We need a telescoping PTO drive shaft with overload protection, for farmers who run rotary tillers in stony ground behind mid-size tractors. It carries 55 kW at 540 rpm. In work each joint runs at up to 25 degrees, and with the tiller lifted and the drive stopped it must fold to 40. Closed, it may be 900 mm long at most, and it has to lengthen by at least 180 mm in work. Keep it under 20 kg, because one person hitches it. That has to go without tools, with no more than 60 N from a thumb. The push or pull on either stub must stay below 10 kN.

Both stubs are ISO 500 type 1: six splines 8.7 mm wide, 34.9 mm outside, and a locking groove 29.4 mm at its root, 38.1 mm from the stub's end. The tractor's shield leaves a turning radius of 82 mm, the tiller's guard 90 mm. Our bought-in plastic shaft guard runs on a ring at each end of the telescope, in a groove 6.5 mm wide and 69 mm across at the bottom. When the tines hit a stone, the drive must let go between 1,300 and 1,800 Nm, which is what the tiller's gearbox stands. The farmer should be going again in minutes with ordinary spanners. He greases the shaft hitched, with a normal gun (15 mm coupler), and it lives in soil and wash water. Dealers saw it to length.

We'll make 20,000 a year and it should cost us about €95 each. We're a forging and machining shop for farm drivelines. We can grind hardened steel but not turn or drill it, and assembly is done by hand at benches.

The designer's answer:

## What the shaft has to carry

55 kW at 540 rpm (56.5 rad/s) is about 970 Nm. A cross joint at 25° turns unevenly, so the torque between the joints peaks at 970 / cos 25° = 1,070 Nm.

Sliding under torque gives the axial load. With greased steel (friction 0.12) and tubes that press 16 mm from the axis, the push is 0.12 × 1,070 / 0.016 = 8.0 kN. Everything that holds the shaft lengthwise must take that.

## Choosing the telescope, the limiter and the lock

| Choice | Option | Result |
|---|---|---|
| Telescope | **Three-lobed tubes, one lobe flat** | Go together one way only |
| | Square tubes, 50 mm outside | Strong enough, but fit four ways, two of which put the forks 90° out of phase |
| | Six-spline bar in a sleeve | A long broached bore; too dear for €95 |
| Limiter | **One M8 bolt, grade 8.8, 67 mm out** | 480 MPa × 50 mm² × 67 mm = 1,610 Nm |
| | M6 or M10 at the same radius | 910 Nm, below the 970 Nm it has to carry; 2,530 Nm, above the gearbox's limit |
| | Friction clutch, four linings at 60 mm | Resets itself, but needs about 18 kN of spring force for 1,500 Nm; too dear |
| Lock on the stub | **Two sprung cross pins** | 4 kN each, no tools |
| | One sprung pin | All 8 kN on one side of the groove |
| | Clamp bolt | Needs a spanner |

The limiter goes at the tiller. Its bolt lobe turns at 80 mm radius, which would leave only 2 mm inside the tractor's shield.

## Two joints that cancel each other

The tube forks lie in one plane, so the second joint evens out the first at equal angles. The flat lobe keeps them so after the halves have been apart.

Both joints share one cross and one cup. The needle rows' middles are 72.3 mm apart, so each journal takes 1,070 / 0.0723 = 14.8 kN. That acts 18 mm from the journal's root, where a 21.93 mm journal with a 5 mm grease hole sees about 260 MPa in bending, against a core yield near 590. The 0.8 mm root radius about doubles it locally, so endurance has to be worked out. Twenty-six 3 mm needles fill each cup; a 27th doesn't fit.

The cross has to enter a forged one-piece fork. It goes in with one journal pushed through its ear. The journals end 48.65 mm from the centre and the shoulders stand at 18 mm, so the ears' inner faces need about (48.65 + 18) / 2 = 33 mm. I set them from 33.5 mm at the throat, opening to about 35 mm at the bore. The price is that nearly half of each needle row lies inboard of the ear, carried by the cup's wall alone, 3.5 mm thick and 2 mm at its neck. Whether that stands its share, about 7 kN, isn't shown; its bending has to be worked out before release.

## Tubes that a dealer can saw

Both tubes are 375 mm long and unhardened. The outer wall is 4 mm, the inner 5 mm. Shear in the inner tube is T / 2At = 1,070,000 / (2 × 1,175 × 5) = 91 MPa. When the bolt cuts at 1,610 Nm it reaches about 150 MPa, at the strongest bolt's 1,780 Nm about 167 MPa, and about 190 MPa if a shop-bought bolt holds to 2,020 Nm. The limiter's own friction adds about 5%, which takes the last to 199 MPa, against a shear yield near 205. A wall 0.15 mm thin uses that up, so such a bolt isn't shown to spare the tube.

Closed, the tubes overlap by 331 mm. After 200 mm of travel, 131 mm remain, a third of the tube. Play is 0.4 mm a side between the bare tubes, and 0.25 mm once the inner one has its 0.15 mm of polyamide. Each tube is pressed 44 mm into its yoke, whose lobed socket takes the torque, and a 10 mm spring pin takes the push and pull. Tubes that vary by 0.15 mm don't suit a socket 0.04 mm tight, so their ends have to be sized first.

## A bolt that can be changed in the field

The bolt goes in from the fork side. An M8 head is 7.5 mm to its corners and the next fork's ear reaches 59 mm, so at 67 mm it passes with 0.5 mm to spare when the joint is straight. The 22 mm seat admits a ring spanner.

Grade 8.8 sets only the least strength closely: a 1,000 MPa bolt passes too, and holds to about 2,020 Nm. So we buy the bolts at 800 to 880 MPa, and the strongest cuts at 0.6 × 880 MPa × 50.3 mm² × 67 mm = 1,780 Nm. But the bolt's side force also presses the greased spigot, whose friction 26 mm from the axis adds 0.12 × 26 / 67, or about 5%, so the limiter holds to about 1,860 Nm. Bolts of 840 MPa at most would keep it to 1,780 Nm, 1% inside on an estimated friction. Five spares of the same kind come with each shaft.

One bolt pulls sideways with 970 / 0.067 = 14.5 kN, so the hub has a 51.9 mm spigot in the yoke's 52 mm bore. Twenty 8 mm balls, half in each piece, stop the two from parting and let the yoke spin once the bolt has gone. They take 400 N each. They enter through a hole that a grease nipple closes.

## Pins that a thumb can press

Each pin is 13.75 mm thick with an 8 mm stem, and its axis is 22 mm from the shaft's. At rest it stands 2.3 mm inside the stub's outer circle. Pressed about 9 mm, it clears the spline. The spring's rate is 80,000 × 1.2⁴ / (8 × 11.8³ × 6) = 2.1 N/mm, so the tractor pin needs 33 N to clear and 51 N at its stop.

## Pieces, materials and processes

| Pieces | Material | Process | What it asks of the shape |
|---|---|---|---|
| Four yokes, limiter hub | 42CrMo4, tempered to 30 HRC before machining | Drop-forge, machine, broach (not the limiter yoke), paint | Draft, round edges, through bores; 3.8 mm on most faces, since 5° takes 2.4 mm over an ear |
| Tubes | S355 | Roll-form, seam-weld, size the pressed ends, drill; spray the inner one with polyamide powder | One wall; inside lobe radius 4.1 mm or more; weld bead removed where the tubes slide; the 44 mm that is pressed into the yoke left uncoated |
| Cross | 16MnCr5 | Forge, turn, drill, tap, case-harden, grind | All holes and threads before hardening |
| Cups | 16MnCr5 | Cold-extrude, turn mouth, harden, grind | No undercut |
| Needle washers | Spring steel | Stamp, tumble | Flat |
| Seals | Nitrile | Press-mould | Parting clear of the lip |
| Locking pins | 42CrMo4 | Cold-form, roll thread, harden locally, zinc | Stem a third of the thick part's area |
| Pin springs | Spring steel | Coil | 12.5 mm pressed, clear of solid |

At 20,000 a year the forging dies pay. Needles, balls, circlips, spring pins, nipples, the shear bolt and nuts are bought to standard sizes.

## Putting it together at the bench

1. Fill each cup with grease and needles, add the washer and push on the seal. Fitted, the seal is 34.5 mm across and passes the 35 mm ear bore.
2. Put the hub's spigot into the limiter yoke, feed in the balls and close the hole.
3. Tilt a cross into its first fork, press in both cups and fit the circlips. Screw in the angled nipple, then hang the second fork.
4. Fit the shear bolt and nut. Press each tube into its yoke and drive the spring pin.
5. Fit locking pins, springs and nuts. Grease the tubes and slide the halves together.

## Checked against the brief

| Target | Verdict |
|---|---|
| 55 kW at 540 rpm | Cross and tubes stand 970 Nm on the sums above; forks, cups, needles and endurance to be worked out and tested |
| 25° in work, 40° folded | Met; the forks alone meet at 67° at the soonest, but the tractor's stub stands 4 mm into its fork and ends the swing at an estimated 47° |
| 900 mm closed, 180 mm longer | Met: 814 mm with joints straight, 200 mm |
| Under 20 kg | Not shown: 17.6 kg without the guard, which must add less than 2.4 kg; the buyer has to give its weight |
| Stubs and guard groove | Met; 0.05 mm play on the splines' width |
| Radius 82 and 90 mm | Met: about 65 mm at the tractor yoke, 80 mm at the bolt lobe |
| Push below 10 kN | **Missed as the bolt cuts, until the coating is proven.** 8.0 kN estimated at 970 Nm, but about 13 kN if bare greased tubes slide just as the bolt cuts at 1,610 Nm, and 15 kN if the limiter holds to 1,860 Nm. So the inner tube has 0.15 mm of polyamide where it slides, within the 0.25 mm a side that the tightest tubes leave. A test has to show that friction stays below 10,000 × 0.016 / (1,800 / cos 25°) = 0.08 |
| No tools, 60 N | Met on spring force: 51 N at the tractor, 45 N at the tiller, with a thumb on each of the two pins |
| Lets go at 1,300 to 1,800 Nm | **Missed at the top.** Bolts bought at 800 to 880 MPa cut at 1,610 to 1,780 Nm, but the spigot's friction takes the strongest to about 1,860 Nm. They need buying at 800 to 840 MPa, or the bolt moving inward. Ten of each lot are to be sheared in a limiter before the rest are used |
| Going again in minutes | To be tested |
| Greasing while hitched | **Missed at the telescope**, which has no nipple and is greased with the halves apart. The outer tube needs one, and each half of the plastic guard a closable opening, the two lining up over it at a length that the shaft takes while hitched; its place has to be worked out, so that dealers don't saw it off and grease reaches the inner tube at that length. At the crosses, about 3 mm round the coupler with the joint straight, and 2 mm at the limiter's nipple; to be tested |
| Soil and wash water | Paint, zinc plate and the seals serve it, but the pin springs are only blackened and need a zinc-flake coat; to be tested |
| Sawn to length | Met: both tubes are unhardened, and up to 39 mm off each leaves a third overlapping after 180 mm of travel |
| €95 | Not costed. The shear bolt, welded tubes and shared cross and cup serve it |

Weak spots I accept, except the shop-bought bolt:
- The limiter is out of balance by an estimated 21,700 g·mm, or 69 N at 540 rpm, despite its counterweight lobe.
- Tubes that vary by 0.15 mm either way give 0.5 to 1.1 mm of total play before coating, and 0.2 to 0.8 mm after it.
- Circlip and groove tolerances can raise the cross's end play above the nominal 0.2 mm.
- The ball races stay at 30 HRC, and will bed in.
- A farmer who runs out of our bolts and fits a shop-bought 8.8 one may get up to 2,110 Nm with the spigot's friction, more than the gearbox stands. The manual has to forbid it, which still leaves it open: a bolt 55 mm out, put in from the hub's side, would cut at about 1,400 to 1,750 Nm in any 8.8, and has to be drawn.
- Nothing stops the halves from pulling apart beyond the working stroke.
- The two tube yokes differ in length by 7 mm, which costs a second set of dies.

Three misses hold up release: the push as the bolt cuts, until the coating passes its test, the strength of the strongest bolts, and the greasing of the telescope. So do the shop-bought bolt, the cups' walls and the tubes' ends.

design.py (build123d, millimetres) builds the pieces and their assembly, and ends with product, the parts list, where each made piece names the folder of its shop programs. Its other words: bodies: what moves as one, the first standing still; joins: how the copies of a body hold; joints: a tree, each at 0 in the pose drawn; holds_by: the pair that keeps a setting, or hand, or load; lifted: off the floor for this move; flexible: thin and springy; stops: copies that meet at the end of a range; springs: their two ends; order: each copy with the way it comes from, and how far; show: about six seconds of the product at work; comes_out: pulls right out; part_of: the larger machine; yearly: how many are made in a year; spec: the ratings, loads, sizes and flows of such a product.

FILE: design.py
"""Power take-off drive shaft: two cross joints, a three-lobed telescope and a shear-bolt limiter."""
from functools import cache
from itertools import combinations
from math import acos, asin, atan, cos, degrees, radians, sin, tan

from build123d import *
from build123d.topology import SkipClean


# The shaft, closed
JOINT_SPACING, TRACTOR_SWING = 560, 14
STROKE = 200  # in work: a third of the tubes still overlaps
FRONT_SWING, FRONT_NOD, REAR_NOD, REAR_SWING = 67.2, 95.1, 117.3, 99.3  # degrees until the forks meet; it runs at 25 at most
RATED_NM = 970  # 55 kW at 540 rpm

# Forgings: x runs along the shaft, and the dies part at z = 0 (the cross: at x = 0)
DRAFT, LEAST_DRAFT, EDGE_R, BLEND_R = 5, 3, 3.5, 3
STOCK, FACE_STOCK = 1.5, 3.8  # on rounds, and on faces where they cross the parting
FLANGE_STOCK, FLANGE_RIDGE = 3.9, 15  # on the limiter yoke's face the parting steps toward the bolt, so that the shear plane cleans up

# Forks: the origin is the middle of the cross, the ears lie on y
EAR_R, EAR_FACE, EAR_EDGE_R, EAR_ROOT, EAR_CHAMFER = 27, 59, 9, 46, 0.8
ARM_IN, ARM_OUT, THROAT_R, EAR_FLARE, EAR_FLARE_AT = 33.5, 57, 12, 9, 15

# Cross and bearing cups, measured from the middle of the cross
CUP_D, CUP_SPAN, CUP_TIGHT = 35, 106.5, 0.05
CUP_MOUTH, CUP_CHAMFER, CUP_DISH_D, CUP_DISH = 23.5, 0.6, 24, 0.5
CUP_FLOOR, FLOOR_R, CUP_NECK_D, CUP_NECK = 4.5, 0.7, 32, 2.5  # floor and seal seat
JOURNAL_D, JOURNAL_PLAY, END_PLAY, ROOT_R = 22, 0.07, 0.1, 0.8  # pressing the cup in takes 0.03 of the play
NEEDLE_D, NEEDLE_L, NEEDLES = 3, 23.8, 26
SHOULDER, BODY_R, PAD_H = 18, 23.5, 16.5
CHANNEL_D, CHANNEL_MOUTH_D, SLOT_W, SLOT_DEPTH = 5, 7, 2, 1  # grease ways
SEAL_D, SEAL_GAP = 33.5, 0.3  # its rim stands clear of the cross's shoulder
SEAL_GRIP, SEAL_WALL, LIP_ROOT_R, LIP_END, LIP_LAND = 0.5, 1.3, 13, 1.4, 0.5  # drawn unstretched
WASHER_D, WASHER_BORE, WASHER_T = 31.4, 22.6, 0.8  # the needles' ends run on it
CLIP_T, CLIP_GROOVE_D, CLIP_GROOVE_W = 1.5, 37, 1.6  # DIN 472, for a bore of 35
NIPPLE_D, NIPPLE_PITCH, NIPPLE_SHANK, NIPPLE_TAP = 6, 1, 5.5, 8  # DIN 71412, whose taper thread locks itself
NIPPLE_TURN = 36  # the angled nipple looks out between the two forks
CUP_BORE, CUP_END = JOURNAL_D + 2 * NEEDLE_D, CUP_SPAN / 2
CUP_L = CUP_END - CUP_MOUTH
JOURNAL_END = CUP_END - CUP_FLOOR - END_PLAY
CLIP_GROOVE_AT = CUP_END + CLIP_T - CLIP_GROOVE_W  # the circlip bears on the groove's outer wall

# Tubes: three lobes on a round body, with hollow flanks that press 16 from the axis; the flat lobe keeps the forks in phase
TUBE_R, TUBE_LOBE_R, HOLLOW_R, LOBE_AT, FLAT_LOBE_AT, FLAT_LOBE_W = 24, 13.5, 5, 17.5, 15.5, 4
TUBE_L, OUTER_WALL, INNER_WALL, TUBE_PLAY = 375, 4, 5, 0.4  # the inner lobes keep an inside radius of 0.8 walls, as tube mills form it
SOCKET_TIGHT, SOCKET_LEAD = 0.02, 0.8  # a side: the tubes are pressed in
INNER_INSET = OUTER_WALL + TUBE_PLAY

# Tube yokes: the hub's face and the scoops from the cross, the rest back from that face
INNER_FACE, OUTER_FACE, HUB_L, KNEE, TUBE_YOKE_SHIFT = 111, 118, 47, 58, 12
NOSE_D, NOSE_L, COLLAR_D, COLLAR_L, HUB_CHAMFER = 75, 15, 80, 33, 0.6
GUARD_GROOVE_AT, GUARD_GROOVE_W, GUARD_GROOVE_D = 4.5, 6.5, 69
SPRING_PIN_D, SPRING_PIN_L, SPRING_PIN_AT = 10, 85, 23  # ISO 8752, as squeezed by its hole
SCOOP_R, SCOOP_L, SCOOP_AT = 9, 40, (13, 32, 30)
SOCKET_DEPTH = TUBE_L - (JOINT_SPACING - INNER_FACE - OUTER_FACE)
TUBE_HOLE_AT = SOCKET_DEPTH - SPRING_PIN_AT

# Splined ends, for the ISO 500 type 1 stub: 1 3/8 inch, six splines, groove 29.4 at its root
SPLINES, SPLINE_D, SPLINE_BORE, SPLINE_W, SPLINE_LEAD = 6, 35, 29.7, 8.75, 3
HUB_R, BOSS_H, PIN_FROM_FACE, PIN_OFFSET = 29, 34.5, 17, 22
PIN_BORE, STEM_BORE, PIN_SEAT, NUT_RECESS_D = 14, 8.3, 3.5, 16
PIN_D, STEM_D, PIN_AF, PIN_FLAT_L, PIN_CHAMFER, THREAD_L = 13.75, 8, 12, 5, 0.6, 12
SPRING_D, SPRING_WIRE, SPRING_COILS, SPRING_PRESSED = 13, 1.2, 6, 12.5
NUT_AF, NUT_H, LOCK_NUT_H, SHEAR_NUT_H, HEAD_H, M8_PITCH = 13, 6.8, 9.2, 8, 5.3, 1.25
DRILL_CONE = tan(radians(31))
# Along the pin from the shaft's axis: its thick end and the nut's underside at rest; how far it is pressed; its spring's free length
TRACTOR_PIN = dict(end=33, nut=43, travel=18, free=37)  # its flats stand clear of the boss
IMPLEMENT_PIN = dict(end=45, nut=37, travel=14, free=34)

# Tractor yoke
TRACTOR_FACE, TRACTOR_BOSS, TRACTOR_SHIFT = 113, 27, 25
TRACTOR_THROAT = 62
TRACTOR_FLANK = [(38, EAR_R, 90), (80, 38.5, 6), (83.5, 0)]
TRACTOR_CROWN = [(32, ARM_OUT, 60), (93, 41)]

# Limiter: the yoke from the cross, the hub from the joint between the flanges
LIMITER_THROAT, FLANGE_AT, FLANGE_R, LIMITER_EAR_R, LIMITER_SHIFT = 61, 90, 48, 29, 12
LIMITER_FLANK = [(51, LIMITER_EAR_R, 40), (71, 35, 12), (85, 27, 6), (87.5, 0)]
LIMITER_CROWN = [(34, ARM_OUT, 60), (FLANGE_AT, 42)]
LOBE_R, WEIGHT_SIDE = 13, [(29, -25), (5, -58, 9)]
BOLT_D, BOLT_L, BOLT_THREAD, BOLT_AT = 8, 60, 22, 67  # its head passes the ears; its plain shank shears at 480 MPa x 50 mm2 x 67 mm = 1610 Nm
BOLT_HOLE, BOLT_SEAT, SEAT_D = 8.2, 68, 22
HUB_FLANGE, HUB_LOBE, HUB_FACE, HUB_BOSS, HUB_NECK = 13, 18, 51, 31, 29.5
SPIGOT_D, SPIGOT_L, SPIGOT_PLAY, SPIGOT_LEAD = 52, 26, 0.1, 1.2  # it centres the yoke against the bolt's side force
# A row of balls, half in the spigot and half in the yoke, takes the pull, and the yoke runs on it once the bolt has sheared
BALLS, BALL_D, RACE_R, RACE_AT = 20, 8, 4.1, 13
RACE_SHIFT = 0.15  # the spigot's race lies so much nearer the flange, which leaves 0.05 of end play
FILLER_D, FILLER_SEAT, FILLER_SEAT_D = 10, 36, 19  # the balls go in and out through the hole that the grease nipple closes

FAR = 200
UP = (Align.CENTER, Align.CENTER, Align.MIN)
FILLER = Pos(FLANGE_AT - RACE_AT, -FILLER_SEAT, 0) * Rot(X=90)


def outline(*corners):
    """A face from corners (u, v), or (u, v, radius) where they are rounded."""
    with BuildSketch() as shape:
        with BuildLine():
            Polyline([c[:2] for c in corners], close=True)
        make_face()
        for u, v, radius in (c for c in corners if len(c) == 3):
            fillet(shape.vertices().sort_by_distance((u, v, 0))[0], radius)
    return shape.face()


def turned(*corners, axis=Axis.X):
    """A body of revolution: corners (x, r) about X, (r, y) about Y, (r, z) about Z."""
    with BuildPart() as body:
        with BuildSketch(Plane.XZ if axis == Axis.Z else Plane.XY):
            add(outline(*corners))
        revolve(axis=axis)
    return body.part


def beyond(x, way=1, draft=DRAFT):
    """All that lies beyond a forged face, which stands at x on the parting and leans back with the draft."""
    back, far = x - way * FAR * tan(radians(draft)), x + way * FAR
    with BuildPart() as wedge:
        with BuildSketch(Plane.XZ):
            add(outline((x, 0), (back, FAR), (far, FAR), (far, -FAR), (back, -FAR)))
        extrude(amount=FAR, both=True)
    return wedge.part


def rims(part):
    """The edges round the flank of a quarter forging, without those on its two mirror planes."""
    flank = [f for f in part.faces() if abs(f.normal_at().Y) < 1e-6 and f.center().Z > 1 and (f.normal_at().X > 0 or f.normal_at().Z > 0.2)]
    return [e for f in flank for e in f.edges() if sum(e in g.edges() for g in flank) == 1 and min(e.center().Y, e.center().Z) > 0.1]


def seams(part):
    """The edges that the last feature made, without those on a mirror plane."""
    return [e for e in part.edges(Select.NEW) if min(abs(e.center().Y), abs(e.center().Z)) > 0.1]


def fork(flank, crown, throat, crown_shift=0, ear_r=EAR_R, collar=None):
    """Two forged arms with their ears. flank: (x, z); crown: the outer face, (x, y), turned about a line crown_shift past the axis."""
    with BuildPart() as arms:
        with BuildSketch(Plane.XZ):
            add(outline((0, 0), (0, ear_r), *flank))
            Circle(ear_r)
            split(bisect_by=Plane.XZ, keep=Keep.BOTTOM)
        extrude(amount=-EAR_FACE)
        ends = (-EAR_FACE, -crown_shift), (-EAR_FACE, ARM_OUT), *crown, (crown[-1][0], -crown_shift)
        sunk = (ARM_OUT + crown_shift) * tan(radians(LEAST_DRAFT))  # a faint ridge keeps the draft down to the parting line
        add(Pos(Z=-sunk) * turned(*ends, axis=Axis((0, -crown_shift, 0), (1, 0, 0))), mode=Mode.INTERSECT)
        fillet(rims(arms), EDGE_R)
        if collar:
            add(collar & Solid.make_box(FAR, FAR, FAR))
            fillet(seams(arms), BLEND_R)
        gap = [(-EAR_FACE, ARM_IN + EAR_FLARE), (EAR_FLARE_AT, ARM_IN, 100), (throat, ARM_IN, THROAT_R)]
        extrude(outline(*gap, *[(x, -y, *r) for x, y, *r in reversed(gap)]), EAR_FACE, dir=(0, 0, 1), taper=-DRAFT, mode=Mode.SUBTRACT)
        fillet(seams(arms), EDGE_R)
        top = EAR_FACE + FACE_STOCK
        ear = turned((0, EAR_ROOT), (ear_r - 0.4, EAR_ROOT), (ear_r - 0.8, top + 1, EAR_EDGE_R), (0, top + 1), axis=Axis.Y) - Rot(Z=90) * beyond(top)
        with SkipClean():
            mirror(about=Plane.XY)
            add(ear)
            mirror(about=Plane.XZ)
    return arms.part


def ear_cuts():
    """What is machined from both ears: face, chamfer, cup bore and circlip groove."""
    r, groove_r, groove_top = CUP_D / 2, CLIP_GROOVE_D / 2, CLIP_GROOVE_AT + CLIP_GROOVE_W
    half = [(r, CLIP_GROOVE_AT), (groove_r, CLIP_GROOVE_AT), (groove_r, groove_top), (r, groove_top), (r, EAR_FACE - EAR_CHAMFER),
            (r + EAR_CHAMFER, EAR_FACE), (ARM_IN, EAR_FACE), (ARM_IN, 2 * EAR_FACE), (0, 2 * EAR_FACE)]
    return turned(*[(u, -v) for u, v in reversed(half)], *half, axis=Axis.Y)


def tube_outline(inset):
    """The three-lobed outline, so far inside that of the outer tube; the flat lobe points to -u."""
    with BuildSketch() as shape:
        Circle(TUBE_R)
        with PolarLocations(LOBE_AT, 2, -60, 240):
            Circle(TUBE_LOBE_R)
        with Locations((-FLAT_LOBE_AT, 0)):
            SlotCenterToCenter(FLAT_LOBE_W, 2 * TUBE_LOBE_R, rotation=90)
        fillet(shape.vertices().filter_by(lambda v: abs(Vector(v).length - TUBE_R) < 0.01 and abs(v.Y) > 1), HOLLOW_R)
        if inset:
            offset(amount=-inset)
    return shape.face()


def spline_outline():
    with BuildSketch() as shape:
        with PolarLocations(SPLINE_D / 2, SPLINES, start_angle=90):
            Rectangle(SPLINE_D / 2, SPLINE_W)
        Circle(SPLINE_D / 2, mode=Mode.INTERSECT)
        Circle(SPLINE_BORE / 2)
    return shape.face()


def pin_bosses(flank, half):
    """The forged block that takes both locking pins. flank: (x, z); half: its half length along the pins."""
    with BuildPart() as block:
        with BuildSketch(Plane.XZ):
            add(outline(*flank))
        extrude(amount=-half)
        add(Rot(Z=90) * beyond(half), mode=Mode.SUBTRACT)
        fillet(rims(block), EDGE_R)
        mirror(about=Plane.XY)
        mirror(about=Plane.XZ)
    return block.part


def boss_end(face):
    """The corners of that block's round end, toward the hub's face."""
    end = face - PIN_FROM_FACE + BOSS_H - PIN_OFFSET
    return (end - 1, BOSS_H, 11), (end + 2, 0)


def pin_steps(pin):
    """The floors of the nut's recess, where the pressed pin stops, and of the spring's pocket."""
    stop = pin["nut"] - pin["travel"]
    return stop, stop - SPRING_PRESSED


def stub_cuts(face, pin):
    """What is machined from a splined end: face, lead-in, splines and the two stepped pin bores."""
    stop, floor = pin_steps(pin)
    r, stem_r, lead_r = PIN_BORE / 2, STEM_BORE / 2, SPLINE_BORE / 2 + SPLINE_LEAD
    with BuildPart() as cuts:
        add(turned((face - SPLINE_LEAD, 0), (face - SPLINE_LEAD, SPLINE_BORE / 2), (face, lead_r), (face, FLANGE_R), (FAR, FLANGE_R), (FAR, 0)))
        with BuildSketch(Plane.YZ.offset(face)):
            add(spline_outline())
        extrude(amount=-(face + EAR_FACE))
        with Locations([(face - PIN_FROM_FACE, 0, z) for z in (PIN_OFFSET, -PIN_OFFSET)]):
            add(turned((0, -EAR_FACE), (r, -EAR_FACE), (r, PIN_SEAT), (stem_r, PIN_SEAT + (r - stem_r) * DRILL_CONE), (stem_r, floor), (r, floor),
                       (r, stop), (NUT_RECESS_D / 2, stop), (NUT_RECESS_D / 2, EAR_FACE), (0, EAR_FACE), axis=Axis.Y))
    return cuts.part


@cache
def tractor_yoke_forging():
    start, end = TRACTOR_THROAT + 8, TRACTOR_FACE + FACE_STOCK
    with BuildPart() as hub:
        add(turned((start, 0), (start, HUB_R), (end, HUB_R, EDGE_R), (end + 1, 0)))
        add(beyond(end), mode=Mode.SUBTRACT)
        add(pin_bosses([(start + 1, 0), (start + 1, BOSS_H), *boss_end(TRACTOR_FACE)], TRACTOR_BOSS))
    return fork(TRACTOR_FLANK, TRACTOR_CROWN, TRACTOR_THROAT, TRACTOR_SHIFT, collar=hub.part)


def make_tractor_yoke():
    with BuildPart() as yoke:
        add(tractor_yoke_forging())
        add(ear_cuts(), mode=Mode.SUBTRACT)
        add(stub_cuts(TRACTOR_FACE, TRACTOR_PIN), mode=Mode.SUBTRACT)
    return yoke.part


@cache
def tube_yoke_forging(face):
    throat, collar, end = face - HUB_L, face - COLLAR_L, face + FACE_STOCK
    r = COLLAR_D / 2 + STOCK
    with BuildPart() as hub:
        add(turned((throat - 15, 0), (throat - 15, r), (end + 1, r), (end + 1, 0)))
        add(beyond(end, draft=DRAFT - 1), mode=Mode.SUBTRACT)
        split(bisect_by=Plane.XY)
        fillet(hub.edges().filter_by(GeomType.ELLIPSE), EDGE_R)
    with BuildPart() as yoke:
        add(fork([(collar + 12, EAR_R, 6), (collar + 14.5, 0)], [(face - KNEE, ARM_OUT, 35), (collar + 18, 29)], throat, TUBE_YOKE_SHIFT, collar=hub.part))
        # Scoops on the inner edges of the arms
        x, y, z = SCOOP_AT
        with Locations([(x, side * y, up * z) for side in (1, -1) for up in (1, -1)]):
            add(turned((-SCOOP_L / 2, 0), (-SCOOP_L / 2 + SCOOP_R / 2, SCOOP_R, SCOOP_R), (SCOOP_L / 2 - SCOOP_R / 2, SCOOP_R, SCOOP_R), (SCOOP_L / 2, 0)), mode=Mode.SUBTRACT)
    return yoke.part


def hub_profile(face):
    """The turned outside of a tube yoke, (x, r), from its face to the forged collar."""
    nose_r, collar_r, step = NOSE_D / 2, COLLAR_D / 2, (COLLAR_D - NOSE_D) / 2
    return [(face, nose_r - HUB_CHAMFER), (face - HUB_CHAMFER, nose_r), (face - NOSE_L, nose_r), (face - NOSE_L - step, collar_r),
            (face - COLLAR_L, collar_r), (face - COLLAR_L - 2 * step, collar_r + 2 * step)]


def tube_yoke(face, inset):
    profile = hub_profile(face)
    with BuildPart() as yoke:
        add(tube_yoke_forging(face))
        add(ear_cuts(), mode=Mode.SUBTRACT)
        add(turned((FAR, 0), (face, 0), *profile, (FAR, profile[-1][1])), mode=Mode.SUBTRACT)
        # Groove for the bearing of the guard, a separate article that must be on before the shaft runs
        with BuildSketch(Plane.YZ.offset(face - GUARD_GROOVE_AT)):
            Circle(COLLAR_D / 2)
            Circle(GUARD_GROOVE_D / 2, mode=Mode.SUBTRACT)
        extrude(amount=-GUARD_GROOVE_W, mode=Mode.SUBTRACT)
        with BuildSketch(Plane.YZ):
            add(tube_outline(inset + SOCKET_TIGHT))  # socket
        extrude(amount=face, mode=Mode.SUBTRACT)
        chamfer(yoke.faces().sort_by(Axis.X)[-1].inner_wires().edges(), SOCKET_LEAD)
        with Locations(Plane.XZ * Pos(face - SPRING_PIN_AT, 0)):
            Hole(SPRING_PIN_D / 2)
    return yoke.part


def make_inner_yoke():
    return tube_yoke(INNER_FACE, INNER_INSET)


def make_outer_yoke():
    return tube_yoke(OUTER_FACE, 0)


def tube(inset, wall):
    with BuildPart() as body:
        with BuildSketch(Plane.YZ):
            add(tube_outline(inset))
            add(tube_outline(inset + wall), mode=Mode.SUBTRACT)
        extrude(amount=TUBE_L)
        with Locations(Plane.XZ * Pos(TUBE_HOLE_AT, 0)):
            Hole(SPRING_PIN_D / 2)
    return body.part


def make_inner_tube():
    return tube(INNER_INSET, INNER_WALL)


def make_outer_tube():
    return tube(0, OUTER_WALL)


def lobed_flange():
    """The outline that both limiter flanges share, with the bolt's lobe toward +v."""
    lean = acos((FLANGE_R - LOBE_R) / BOLT_AT)
    side = [(FLANGE_R * sin(lean), FLANGE_R * cos(lean)), (LOBE_R * sin(lean), BOLT_AT + LOBE_R * cos(lean))]
    with BuildSketch() as shape:
        Circle(FLANGE_R)
        with Locations((0, BOLT_AT)):
            Circle(LOBE_R)
        add(outline(*side, *[(-u, v) for u, v in reversed(side)]))
    return shape.face()


def beyond_flange():
    return Pos(Z=FLANGE_RIDGE) * beyond(FLANGE_AT + FLANGE_STOCK, draft=LEAST_DRAFT)


@cache
def limiter_yoke_forging():
    with BuildPart() as yoke:
        with BuildSketch(Plane.YZ.offset(LIMITER_THROAT - 1)) as flange:
            add(lobed_flange())
            # Counterweight lobe
            add(outline(*WEIGHT_SIDE, *[(-u, *rest) for u, *rest in reversed(WEIGHT_SIDE)]))
            fillet(flange.vertices().filter_by(lambda v: v.Y < 0 and abs(Vector(v).length - FLANGE_R) < 0.01), LOBE_R)
        extrude(amount=FLANGE_R)
        add(beyond(LIMITER_THROAT, -1), mode=Mode.SUBTRACT)
        add(beyond_flange(), mode=Mode.SUBTRACT)
        fillet(yoke.edges().filter_by(lambda e: e.bounding_box().max.X < BOLT_SEAT + 5 and abs(e.center().Z) > 1), EDGE_R)
        add(fork(LIMITER_FLANK, LIMITER_CROWN, LIMITER_THROAT + 2, LIMITER_SHIFT, LIMITER_EAR_R))
        fillet(yoke.edges(Select.NEW), BLEND_R)
    return yoke.part


def race(x):
    """Half of the balls' track is cut from the yoke, and half from the spigot."""
    return Pos(X=x) * Rot(Y=90) * Solid.make_torus(SPIGOT_D / 2, RACE_R)


def make_limiter_yoke():
    r = SPIGOT_D / 2
    with BuildPart() as yoke:
        add(limiter_yoke_forging())
        add(ear_cuts(), mode=Mode.SUBTRACT)
        # Face, and the bore with its lead-in and race
        add(turned((0, 0), (0, r), (FLANGE_AT - SPIGOT_LEAD, r), (FLANGE_AT, r + SPIGOT_LEAD), (FLANGE_AT, FAR), (FAR, FAR), (FAR, 0)), mode=Mode.SUBTRACT)
        add(race(FLANGE_AT - RACE_AT), mode=Mode.SUBTRACT)
        with Locations(Pos(BOLT_SEAT, 0, BOLT_AT) * Rot(Y=-90)):
            Cylinder(SEAT_D / 2, BOLT_L, align=UP, mode=Mode.SUBTRACT)
            Hole(BOLT_HOLE / 2)
        with Locations(FILLER):
            Cylinder(FILLER_SEAT_D / 2, FLANGE_R, align=UP, mode=Mode.SUBTRACT)
            Hole(FILLER_D / 2, FILLER_SEAT)
    return yoke.part

@cache
def limiter_hub_forging():
    front, end, spigot_r = -FACE_STOCK, HUB_FACE + FACE_STOCK, SPIGOT_D / 2 + STOCK
    tip, lobe, pin = -SPIGOT_L - FACE_STOCK, HUB_LOBE + 2, HUB_FACE - PIN_FROM_FACE
    with BuildPart() as hub:
        with BuildSketch(Plane.YZ):
            add(lobed_flange(), rotation=90)
        extrude(amount=HUB_LOBE, both=True)
        add([beyond(front, -1, LEAST_DRAFT), beyond(HUB_FLANGE)], mode=Mode.SUBTRACT)
        fillet(hub.edges().filter_by(Axis.Y).sort_by(Axis.X)[-1], 30)
        fillet(hub.edges().filter_by(lambda e: e.bounding_box().min.X > 0).filter_by(Axis.Y, reverse=True), EDGE_R)
        add(Pos(Y=-BOLT_AT) * turned((1, 0), (1, LOBE_R - 0.3), (lobe, LOBE_R - 1, EDGE_R), (lobe + 1, 0)) - beyond(lobe))
        fillet(hub.edges(Select.NEW), BLEND_R)
        split(bisect_by=Plane.XY)
        bosses = pin_bosses([(2, 0), (2, HUB_NECK), (pin - 15, HUB_NECK, 8), (pin - 7, BOSS_H, 10), *boss_end(HUB_FACE)], HUB_BOSS)
        spigot = turned((tip - 1, 0), (tip, spigot_r, EDGE_R), (1, spigot_r), (1, 0)) - beyond(tip, -1)
        for body in (bosses, spigot):
            add(body.split(Plane.XY))
            fillet(hub.edges(Select.NEW).filter_by(lambda e: e.center().Z > 0.1), BLEND_R)
        with SkipClean():
            mirror(about=Plane.XY)
            add(turned((pin, 0), (pin, HUB_R), (end, HUB_R, EDGE_R), (end + 1, 0)) - beyond(end))
    return hub.part

def make_limiter_hub():
    r = (SPIGOT_D - SPIGOT_PLAY) / 2
    with BuildPart() as hub:
        add(limiter_hub_forging())
        # Face, and the spigot with its race
        add(turned((-FAR, 0), (-SPIGOT_L, 0), (-SPIGOT_L, r - SPIGOT_LEAD), (SPIGOT_LEAD - SPIGOT_L, r), (0, r, ROOT_R), (0, FAR), (-FAR, FAR)), mode=Mode.SUBTRACT)
        add(race(RACE_SHIFT - RACE_AT), mode=Mode.SUBTRACT)
        add(stub_cuts(HUB_FACE, IMPLEMENT_PIN), mode=Mode.SUBTRACT)
        with Locations(Pos(HUB_LOBE, -BOLT_AT, 0) * Rot(Y=90)):
            Cylinder(SEAT_D / 2, BOLT_L, align=UP, mode=Mode.SUBTRACT)
            Hole(BOLT_HOLE / 2)
    return hub.part


@cache
def cross_forging():
    r, end = JOURNAL_D / 2 + STOCK, JOURNAL_END + STOCK
    with BuildPart() as cross:
        add(Rot(X=45) * Rot(Y=90) * Solid.make_sphere(BODY_R))
        Box(2 * PAD_H, FAR, FAR, mode=Mode.INTERSECT)
        fillet(cross.edges(Select.NEW), 2)
        arms = turned((0, -end - 2), (r, -end, 2), (r, end, 2), (0, end + 2), axis=Axis.Y)
        add([arms, Rot(X=90) * arms])
        fillet(cross.edges(Select.NEW), 2)
    return cross.part


def make_cross():
    r, mouth_r, core_r = (JOURNAL_D - JOURNAL_PLAY) / 2, CHANNEL_MOUTH_D / 2, (NIPPLE_D - NIPPLE_PITCH) / 2
    with BuildPart() as cross:
        add(cross_forging())
        # Journals and grease drillings
        waste = turned((0, 0), (CHANNEL_D / 2, 0), (CHANNEL_D / 2, JOURNAL_END - mouth_r + CHANNEL_D / 2), (mouth_r, JOURNAL_END), (r - CUP_CHAMFER, JOURNAL_END),
                       (r, JOURNAL_END - CUP_CHAMFER), (r, SHOULDER, ROOT_R), (SHOULDER - 1, SHOULDER), (SHOULDER - 1, EAR_FACE), (0, EAR_FACE), axis=Axis.Y)
        for angle in range(0, 360, 90):
            add(Rot(X=angle) * waste, mode=Mode.SUBTRACT)
        # Slots that let the grease out to the needles when a journal bears on its cup's floor
        with BuildSketch(Plane.YZ):
            with PolarLocations(JOURNAL_END, 4):
                Rectangle(2 * SLOT_DEPTH, CUP_D)
        extrude(amount=SLOT_W / 2, both=True, mode=Mode.SUBTRACT)
        with Locations(Plane.YZ.offset(PAD_H)):
            Hole(NIPPLE_D / 2, NIPPLE_TAP)
            add(turned((0, 0), (core_r, 0), (core_r, -PAD_H - core_r), (0, -PAD_H - core_r * (1 + DRILL_CONE)), axis=Axis.Z), mode=Mode.SUBTRACT)
    return cross.part


def make_bearing_cup():
    r, bore_r, neck_r, floor = (CUP_D + CUP_TIGHT) / 2, CUP_BORE / 2, CUP_NECK_D / 2, CUP_L - CUP_FLOOR
    with BuildPart() as cup:
        add(turned((0, floor), (bore_r, floor, FLOOR_R), (bore_r, 0), (neck_r, 0), (neck_r, CUP_NECK), (r - CUP_CHAMFER, CUP_NECK), (r, CUP_NECK + 2 * CUP_CHAMFER),
                   (r, CUP_L - CUP_CHAMFER), (r - CUP_CHAMFER, CUP_L), (CUP_DISH_D / 2, CUP_L), (CUP_DISH_D / 2 - CUP_DISH, CUP_L - CUP_DISH), (0, CUP_L - CUP_DISH), axis=Axis.Z))
    return cup.part


def make_seal():
    """Grips the cup's neck and holds the washer on its mouth. The thin lip points away from the needles, so that fresh grease lifts it and drives the old out."""
    r, lip_r, grip_r = SEAL_D / 2, JOURNAL_D / 2 - SEAL_GRIP, CUP_NECK_D / 2 - SEAL_GRIP
    seat, top = CUP_MOUTH - WASHER_T - SHOULDER, CUP_MOUTH + CUP_NECK - SHOULDER
    lip = [(LIP_ROOT_R, seat), (lip_r, LIP_END + LIP_LAND), (lip_r, LIP_END), (lip_r + LIP_LAND, LIP_END), (LIP_ROOT_R, seat - SEAL_WALL)]
    with BuildPart() as seal:
        add(turned((r - SEAL_WALL, SEAL_GAP), (r, SEAL_GAP, 0.5), (r, top), (grip_r, top), (grip_r, seat), *lip, (r - SEAL_WALL, seat - SEAL_WALL, 0.5), axis=Axis.Z))
    return seal.part


def make_needle_row():
    with BuildPart() as row:
        with BuildSketch():
            pitch_r = (JOURNAL_D + NEEDLE_D) / 2
            Circle(pitch_r + 0.2)
            Circle(pitch_r - 0.3, mode=Mode.SUBTRACT)
            with PolarLocations(pitch_r, NEEDLES):
                Circle(NEEDLE_D / 2)
        extrude(amount=NEEDLE_L)
    return row.part


def make_circlip():
    r, lug_r, gap = CLIP_GROOVE_D / 2, 2.7, 30
    with BuildPart() as clip:
        with BuildSketch():
            Circle(r)
            with Locations((0.7, 0)):
                Circle(r - lug_r, mode=Mode.SUBTRACT)
            add(outline((0, 0), (2 * r, -2 * r * tan(radians(gap))), (2 * r, 2 * r * tan(radians(gap)))), mode=Mode.SUBTRACT)
            with PolarLocations(r - lug_r - 0.5, 2, -gap, 4 * gap):
                Circle(lug_r)
                Circle(1.25, mode=Mode.SUBTRACT)
        extrude(amount=CLIP_T)
    return clip.part


def ring(outer, wall, length, slit=0):
    with BuildPart() as body:
        with BuildSketch():
            Circle(outer / 2)
            Circle(outer / 2 - wall, mode=Mode.SUBTRACT)
            if slit:
                Rectangle(outer, slit, align=(Align.MIN, Align.CENTER), mode=Mode.SUBTRACT)
        extrude(amount=length)
    return body.part


def make_needle_washer():
    return ring(WASHER_D, (WASHER_D - WASHER_BORE) / 2, WASHER_T)


def make_ball():
    with BuildPart() as ball:
        Sphere(BALL_D / 2)
    return ball.part


def make_spring_pin():
    with BuildPart() as pin:
        add(ring(SPRING_PIN_D, 2, SPRING_PIN_L, slit=1))
        chamfer(pin.edges().filter_by(GeomType.CIRCLE).group_by(SortBy.RADIUS)[-1], 0.8)
    return pin.part


def make_tractor_spring():
    return ring(SPRING_D, SPRING_WIRE, SPRING_PRESSED + TRACTOR_PIN["travel"])


def make_implement_spring():
    return ring(SPRING_D, SPRING_WIRE, SPRING_PRESSED + IMPLEMENT_PIN["travel"])


def pin_profile(pin):
    """(r, z) of a locking pin at rest; z = 0 lies level with the shaft's axis."""
    r, stem_r, tip = PIN_D / 2, STEM_D / 2, pin["nut"] + LOCK_NUT_H
    seat = lambda at: (at, PIN_SEAT + (PIN_BORE / 2 - at) * DRILL_CONE)
    return [(0, -pin["end"]), (r - PIN_CHAMFER, -pin["end"]), (r, PIN_CHAMFER - pin["end"]), seat(r), seat(stem_r),
            (stem_r, tip - PIN_CHAMFER), (stem_r - PIN_CHAMFER, tip), (0, tip)]


def locking_pin(pin):
    with BuildPart() as body:
        add(turned(*pin_profile(pin), axis=Axis.Z))
        # Spanner flats
        with BuildSketch(Plane.XY.offset(-pin["end"])):
            Circle(PIN_D)
            Rectangle(PIN_AF, 2 * PIN_D, mode=Mode.SUBTRACT)
        extrude(amount=PIN_FLAT_L, mode=Mode.SUBTRACT)
    return body.part


def make_tractor_pin():
    return locking_pin(TRACTOR_PIN)


def make_implement_pin():
    return locking_pin(IMPLEMENT_PIN)


def hexagon(flats, height):
    with BuildPart() as body:
        with BuildSketch():
            RegularPolygon(flats / 2, 6, major_radius=False)
        extrude(amount=height)
        edge = flats / 16
        add(turned((0, 0), (flats / 2 - 0.05, 0), (flats / 2 + 2 * edge, 1.5 * edge), (flats / 2 + 2 * edge, height - 1.5 * edge), (flats / 2 - 0.05, height), (0, height), axis=Axis.Z), mode=Mode.INTERSECT)
    return body.part


def locking_nut(height):
    with BuildPart() as nut:
        add(hexagon(NUT_AF, NUT_H))
        with Locations((0, 0, NUT_H)):
            Cone(6.1, 5.2, height - NUT_H, align=UP)
        Hole(BOLT_D / 2)
    return nut.part


def make_shear_nut():
    return locking_nut(SHEAR_NUT_H)


def make_lock_nut():
    return locking_nut(LOCK_NUT_H)


def make_shear_bolt():
    with BuildPart() as bolt:
        add(hexagon(NUT_AF, HEAD_H))
        with Locations((0, 0, -BOLT_L)):
            Cylinder(BOLT_D / 2, BOLT_L, align=UP)
        chamfer(bolt.edges().sort_by(Axis.Z)[0], 0.6)
    return bolt.part


def nipple_head():
    """The DIN 71412 head, 6.5 across, that a grease gun's coupler grips."""
    return turned((0, 0), (3, 0), (2.4, 1), (2.4, 2.5), (3.25, 4.5, 2), (2, 7), (0, 7), axis=Axis.Z)


def make_grease_nipple():
    flats, height = 11, 3
    with BuildPart() as nipple:
        add(hexagon(flats, height))
        add(Pos(Z=height) * nipple_head())
        with Locations((0, 0, -NIPPLE_SHANK)):
            Cylinder(FILLER_D / 2, NIPPLE_SHANK, align=UP)
        Hole(1)
    return nipple.part


def make_angled_nipple():
    flats, height, head_at, reach = 9, 12.5, 8.5, 7
    with BuildPart() as nipple:
        add(hexagon(flats, height))
        with Locations((0, 0, -NIPPLE_SHANK)):
            Cylinder(NIPPLE_D / 2, NIPPLE_SHANK, align=UP)
            Cylinder(1, NIPPLE_SHANK + head_at + 1.5, align=UP, mode=Mode.SUBTRACT)
        with Locations(Pos(Z=head_at) * Rot(X=-90) * Pos(Z=reach)):
            Cylinder(3, reach - 2, rotation=(180, 0, 0), align=UP)
            add(nipple_head())
            Hole(0.9, reach)
    return nipple.part


FRONT, REAR = Pos(-JOINT_SPACING / 2, 0, EAR_FACE), Pos(JOINT_SPACING / 2, 0, EAR_FACE)
TRACTOR = FRONT * Rot(Z=180 + TRACTOR_SWING) * Rot(X=90)
INNER, OUTER = FRONT, REAR * Rot(Y=180)
LIMITER, HUB = REAR * Rot(X=90), REAR * Pos(FLANGE_AT, 0, 0)
CROSSES = [FRONT * Rot(Z=180), REAR]
EARS = [yoke * Rot(X=-90 * side) for yoke in (TRACTOR, INNER, OUTER, LIMITER) for side in (1, -1)]
CLIP_TURNS = [-72] + [0] * 7
PINS = [hub * Pos(face - PIN_FROM_FACE, 0, z) * Rot(X=-90) for hub, face in ((TRACTOR, TRACTOR_FACE), (HUB, HUB_FACE)) for z in (PIN_OFFSET, -PIN_OFFSET)]
PIN_SIZES = [TRACTOR_PIN] * 2 + [IMPLEMENT_PIN] * 2
TUBE_YOKES = [(INNER, INNER_FACE), (OUTER, OUTER_FACE)]
NIPPLES = [place * Rot(X=-NIPPLE_TURN) * Plane.YZ.offset(PAD_H).location * Rot(Z=-90) for place in CROSSES]
BALL_TURNS = sorted((180 - k * 360 / BALLS for k in range(BALLS)), key=abs, reverse=True)  # from the filler hole, in the order in which they go in

if __name__ == "__main__":
    cross, cup, seal, needles, clip = make_cross(), make_bearing_cup(), make_seal(), make_needle_row(), make_circlip()
    washer, nipple, ball, lock_nut, spring_pin = make_needle_washer(), make_angled_nipple(), make_ball(), make_lock_nut(), make_spring_pin()
    assembly = Compound(children=[
        TRACTOR * make_tractor_yoke(),  # Tractor yoke-1
        INNER * make_inner_yoke(),  # Inner yoke-1
        OUTER * make_outer_yoke(),  # Outer yoke-1
        LIMITER * make_limiter_yoke(),  # Limiter yoke-1
        HUB * make_limiter_hub(),  # Limiter hub-1
        INNER * Pos(INNER_FACE - SOCKET_DEPTH, 0, 0) * make_inner_tube(),  # Inner tube-1
        OUTER * Pos(OUTER_FACE - SOCKET_DEPTH, 0, 0) * make_outer_tube(),  # Outer tube-1
        *[yoke * Pos(face - SPRING_PIN_AT, SPRING_PIN_L / 2, 0) * Rot(X=90) * spring_pin for yoke, face in TUBE_YOKES],  # Spring pin
        *[place * cross for place in CROSSES],  # Cross
        *[ear * Pos(0, 0, CUP_MOUTH) * cup for ear in EARS],  # Bearing cup
        *[ear * Pos(0, 0, CUP_END - CUP_FLOOR - FLOOR_R - NEEDLE_L) * needles for ear in EARS],  # Needle row
        *[ear * Pos(0, 0, CUP_MOUTH - WASHER_T) * washer for ear in EARS],  # Needle washer
        *[ear * Pos(0, 0, SHOULDER) * seal for ear in EARS],  # Seal
        *[ear * Pos(0, 0, CUP_END) * Rot(Z=turn) * clip for ear, turn in zip(EARS, CLIP_TURNS)],  # Circlip
        *[place * nipple for place in NIPPLES],  # Angled nipple
        LIMITER * FILLER * make_grease_nipple(),  # Grease nipple-1
        *[LIMITER * Rot(X=turn) * Pos(FLANGE_AT - RACE_AT + RACE_SHIFT / 2, -SPIGOT_D / 2, 0) * ball for turn in BALL_TURNS],  # Ball
        LIMITER * Pos(BOLT_SEAT, 0, BOLT_AT) * Rot(Y=-90) * make_shear_bolt(),  # Shear bolt-1
        HUB * Pos(HUB_LOBE, -BOLT_AT, 0) * Rot(Y=90) * make_shear_nut(),  # Shear nut-1
        *[place * make_tractor_pin() for place in PINS[:2]],  # Tractor pin
        *[place * Rot(Z=90) * make_implement_pin() for place in PINS[2:]],  # Implement pin
        *[place * Pos(0, 0, pin_steps(TRACTOR_PIN)[1]) * make_tractor_spring() for place in PINS[:2]],  # Tractor spring
        *[place * Pos(0, 0, pin_steps(IMPLEMENT_PIN)[1]) * make_implement_spring() for place in PINS[2:]],  # Implement spring
        *[place * Pos(0, 0, pin["nut"]) * lock_nut for place, pin in zip(PINS, PIN_SIZES)],  # Lock nut
    ])


def spot(place, *point):
    return list((place * Pos(*point)).position)


def way(place, *direction):
    return list((place * Pos(*direction)).position - place.position)


def made(name, material, finish):
    return {name: {"folder": name.lower().replace(" ", "_"), "material": material, "finish": finish}}


def put(name, place, *direction, travel=60):
    return {"put": [name], "from": way(place, *direction), "travel": travel}


def bearings(*numbers):
    return [f"{piece}-{n}" for n in numbers for piece in ("Bearing cup", "Needle row", "Needle washer", "Seal", "Circlip")]


def hang_cross(name, yoke, first_ear):
    """Tilts a cross into a fork, one journal deep in its ear, then presses both cups in and fits their circlips."""
    swing, lift = 28, 0.1
    steps = [{"put": [name], "turn": {"at": spot(yoke, 210, 0, 0), "axis": way(yoke, 0, 0, -1), "angle": 4}, "at": spot(yoke, -12, 52, 0), "lead": lift * 360 / swing,
              "path": [way(yoke, 0, 0, -lift), way(yoke, -50, -86, 0), way(yoke, -100, 0, 0)]}]
    for n in (first_ear, first_ear + 1):
        cup = [{"put": [f"Bearing cup-{n}"]}, *[put(f"{piece}-{n}", EARS[n - 1], 0, 0, -1) for piece in ("Needle row", "Needle washer", "Seal")]]
        steps += [{"group": f"cup {n}", "steps": cup}, put(f"@cup {n}", EARS[n - 1], 0, 0, 1), put(f"Circlip-{n}", EARS[n - 1], 0, 0, 1)]
    return steps


def fit_nipple(n):
    return {"put": [f"Angled nipple-{n}"], "path": [way(NIPPLES[n - 1], 0, 0, 15), way(CROSSES[n - 1], 0, 80, 0)]}


def feed_balls():
    """Each ball drops through the filler hole and rolls round the race to its place."""
    return [{**put(f"Ball-{n}", LIMITER, 0, -1, 0, travel=40), **({"turn": {"at": spot(HUB, 0, 0, 0), "axis": [1, 0, 0], "angle": -turn}} if turn else {})}
            for n, turn in enumerate(BALL_TURNS, 1)]


def fit_pins(locks):
    return [put(name, place, 0, 0, side, travel=90) for _, place, _, *names in locks for name, side in zip(names, (-1, 1, 1))]


def running(turn, length):
    """The joints' angles that keep the tubes on one slanted line, and the tractor's stub parallel to the implement's."""
    bend, angle = radians(TRACTOR_SWING), radians(turn)
    swing, nod = -degrees(atan(tan(bend) * cos(angle))), -degrees(asin(sin(bend) * sin(angle)))
    return {"drive": turn, "rear swing": swing, "rear nod": nod, "telescope": length, "front nod": -nod, "front swing": -swing - TRACTOR_SWING}


YELLOW = "#e2ac1c paint"
FORGED = "alloy steel 42CrMo4"
TUBE_STEEL = "structural steel S355"
CASE_STEEL = "case-hardening steel 16MnCr5"
LOCKS = [(f"{end.lower()} pin {k % 2 + 1}", PINS[k], PIN_SIZES[k], f"{end} pin-{k % 2 + 1}", f"{end} spring-{k % 2 + 1}", f"Lock nut-{k + 1}")
         for k, end in enumerate(["Tractor"] * 2 + ["Implement"] * 2)]
LOCK_HUBS = [("tractor yoke", "Tractor yoke-1")] * 2 + [("limiter", "Limiter hub-1")] * 2
EAR_YOKES = [f"{yoke} yoke-1" for yoke in ("Tractor", "Inner", "Outer", "Limiter") for _ in range(2)]
REAR_FORKS, FRONT_FORKS = ["Outer yoke-1", "Limiter yoke-1"], ["Tractor yoke-1", "Inner yoke-1"]
SWINGS = [("rear swing", "limiter", "rear cross", REAR, (0, 0, 1), (-REAR_SWING, REAR_SWING), REAR_FORKS),
          ("rear nod", "rear cross", "outer half", REAR, (0, 1, 0), (-REAR_NOD, REAR_NOD), REAR_FORKS),
          ("front nod", "inner half", "front cross", FRONT, (0, 1, 0), (-FRONT_NOD, FRONT_NOD), FRONT_FORKS),
          ("front swing", "front cross", "tractor yoke", FRONT, (0, 0, 1), (-FRONT_SWING - TRACTOR_SWING, FRONT_SWING - TRACTOR_SWING), FRONT_FORKS)]
HINGES = [{"name": name, "type": "hinge", "on": on, "moves": moves, "at": spot(place, 0, 0, 0), "axis": axis, "range": ends, "holds_by": "hand", "lifted": True}
          for name, on, moves, place, axis, ends, _ in SWINGS]

product = {
    "name": "PTO drive shaft with shear-bolt limiter",
    "yearly": 20000,
    "part_of": "tractor with a mounted implement",
    "pieces": {
        **made("Tractor yoke", FORGED, YELLOW), **made("Inner yoke", FORGED, YELLOW), **made("Outer yoke", FORGED, YELLOW),
        **made("Limiter yoke", FORGED, YELLOW), **made("Limiter hub", FORGED, YELLOW),
        **made("Inner tube", TUBE_STEEL, YELLOW), **made("Outer tube", TUBE_STEEL, YELLOW),  # the inner tube's coat is 0.15 of polyamide where it slides
        **made("Cross", CASE_STEEL, YELLOW), **made("Bearing cup", CASE_STEEL, YELLOW), **made("Seal", "rubber NBR", "#e2ac1c rubber"),
        **made("Tractor pin", FORGED, "#b8a060 zinc steel"), **made("Implement pin", FORGED, "#b8a060 zinc steel"),
        **made("Tractor spring", "spring steel", "blackened steel"), **made("Implement spring", "spring steel", "blackened steel"),
        **made("Needle washer", "spring steel", "steel"),
        "Needle row": {"bought": f"{NEEDLES} needle rollers DIN 5402 3 x 23.8, hardened and ground", "material": "bearing steel 100Cr6", "finish": "steel"},
        "Circlip": {"bought": "internal circlip DIN 472 35 x 1.5", "material": "spring steel", "finish": YELLOW, "flexible": True},
        "Ball": {"bought": f"BALL {BALL_D}", "material": "bearing steel 100Cr6", "finish": "steel"},
        "Spring pin": {"bought": "slotted spring pin ISO 8752 10 x 85", "material": "spring steel", "finish": YELLOW},
        "Grease nipple": {"bought": "grease nipple DIN 71412 A M10 x 1", "finish": "zinc steel",
                          "threads": [{"male": True, "d": FILLER_D, "pitch": NIPPLE_PITCH, "from": [0, 0, 0], "to": [0, 0, -NIPPLE_SHANK]}]},
        "Angled nipple": {"bought": "90 degree grease nipple DIN 71412 C M6", "finish": "zinc steel",
                          "threads": [{"male": True, "d": NIPPLE_D, "pitch": NIPPLE_PITCH, "from": [0, 0, 0], "to": [0, 0, -NIPPLE_SHANK]}]},
        "Shear bolt": {"bought": "hexagon bolt ISO 4014 M8 x 60, grade 8.8, tensile strength 800 to 880 MPa", "material": "bolt steel 23MnB4", "finish": YELLOW,
                       "threads": [{"male": True, "d": BOLT_D, "pitch": M8_PITCH, "from": [0, 0, BOLT_THREAD - BOLT_L], "to": [0, 0, -BOLT_L]}]},
        "Shear nut": {"bought": "all-metal locking nut DIN 980 V M8, class 8", "material": "bolt steel 23MnB4", "finish": YELLOW,
                      "threads": [{"male": False, "d": BOLT_D, "pitch": M8_PITCH, "from": [0, 0, 0], "to": [0, 0, SHEAR_NUT_H]}]},
        "Lock nut": {"bought": "ISO7040 M8", "finish": "zinc steel"},
    },
    "bodies": {
        "ball row": [f"Ball-{n + 1}" for n in range(BALLS)],
        # The needles are listed with their cups; they roll between cup and journal
        "tractor yoke": ["Tractor yoke-1", *bearings(1, 2), "Tractor spring-1", "Tractor spring-2"],
        "front cross": ["Cross-1", "Angled nipple-1"],
        "inner half": ["Inner yoke-1", "Inner tube-1", "Spring pin-1", *bearings(3, 4)],
        "outer half": ["Outer yoke-1", "Outer tube-1", "Spring pin-2", *bearings(5, 6)],
        "rear cross": ["Cross-2", "Angled nipple-2"],
        # One body while the bolt holds; once it has sheared, the yoke spins freely on the balls
        "limiter": ["Limiter yoke-1", "Limiter hub-1", "Shear bolt-1", "Shear nut-1", "Grease nipple-1", *bearings(7, 8), "Implement spring-1", "Implement spring-2"],
        **{name: [pin, nut] for name, _, _, pin, _, nut in LOCKS},
    },

    "joins": [
        *[join for n, yoke in enumerate(EAR_YOKES, 1) for join in ([f"Bearing cup-{n}", yoke, "press"], [f"Seal-{n}", f"Bearing cup-{n}", "press"], [f"Circlip-{n}", yoke, "snap"])],
        *[[a, b, "press"] for n, half in enumerate(("Inner", "Outer"), 1) for a, b in combinations((f"Spring pin-{n}", f"{half} tube-1", f"{half} yoke-1"), 2)],
    ],
    "joints": [
        {"name": "drive", "type": "hinge", "on": "ball row", "moves": "limiter", "at": spot(HUB, 0, 0, 0), "axis": [1, 0, 0], "holds_by": "load", "lifted": True},
        *HINGES[:2],
        {"name": "telescope", "type": "slide", "on": "outer half", "moves": "inner half", "at": [0, 0, EAR_FACE], "axis": [-1, 0, 0], "range": [0, TUBE_L - SOCKET_DEPTH], "comes_out": True, "holds_by": "load"},
        *HINGES[2:],
        *[{"name": name, "type": "slide", "on": body, "moves": name, "at": spot(place, 0, 0, 0), "axis": way(place, 0, 0, -1), "range": [0, pin["travel"]]}
          for (name, place, pin, *_), (body, _) in zip(LOCKS, LOCK_HUBS)],
    ],
    "stops": [
        *[{"joint": name, "at": end, "between": pair} for name, *_, ends, pair in SWINGS for end in ends],
        {"joint": "telescope", "at": 0, "between": ["Outer tube-1", "Inner yoke-1"]},
        *[{"joint": name, "at": at, "between": [copy, hub]} for (name, _, sizes, pin, _, nut), (_, hub) in zip(LOCKS, LOCK_HUBS) for at, copy in ((0, pin), (sizes["travel"], nut))],
    ],
    "springs": [{"copy": spring, "from": [body, spot(place, 0, 0, pin_steps(pin)[1])], "to": [name, spot(place, 0, 0, pin["nut"])]}
                for (name, place, pin, _, spring, _), (body, _) in zip(LOCKS, LOCK_HUBS)],

    "order": [
        {"group": "front joint", "steps": [{"put": ["Tractor yoke-1"]}, *hang_cross("Cross-1", TRACTOR, 1), fit_nipple(1)]},
        {"put": ["Inner yoke-1"]}, *hang_cross("@front joint", INNER, 3),
        put("Inner tube-1", INNER, 1, 0, 0), put("Spring pin-1", INNER, 0, 1, 0, travel=90), *fit_pins(LOCKS[:2]),
        {"group": "rear half", "steps": [
            {"group": "rear joint", "steps": [
                {"put": ["Limiter yoke-1"]}, put("Limiter hub-1", HUB, 1, 0, 0), *feed_balls(), put("Grease nipple-1", LIMITER, 0, -1, 0, travel=25),
                *hang_cross("Cross-2", LIMITER, 7), fit_nipple(2)]},
            {"put": ["Outer yoke-1"]}, *hang_cross("@rear joint", OUTER, 5),
            put("Shear bolt-1", HUB, -1, 0, 0, travel=BOLT_L + 2), put("Shear nut-1", HUB, 1, 0, 0),
            put("Outer tube-1", OUTER, 1, 0, 0), put("Spring pin-2", OUTER, 0, 1, 0, travel=90), *fit_pins(LOCKS[2:])]},
        put("@rear half", INNER, 1, 0, 0, travel=TUBE_L),
    ],
    "show": [
        {"move": {name: pin["travel"] for name, _, pin, *_ in LOCKS}, "seconds": 0.5},
        {"move": {**{name: 0 for name, *_ in LOCKS}, **running(0, 0)}, "seconds": 0.7},
        *[{"move": running(turn, STROKE * sin(radians(turn / 4))), "seconds": 0.2, "steady": True} for turn in range(30, 721, 30)],
    ],
    "spec": {
        "size": [818, None, 2 * EAR_FACE], "grams": 17600,
        "loads": [{"joint": "drive", "newton_metres": RATED_NM}],
    },
}
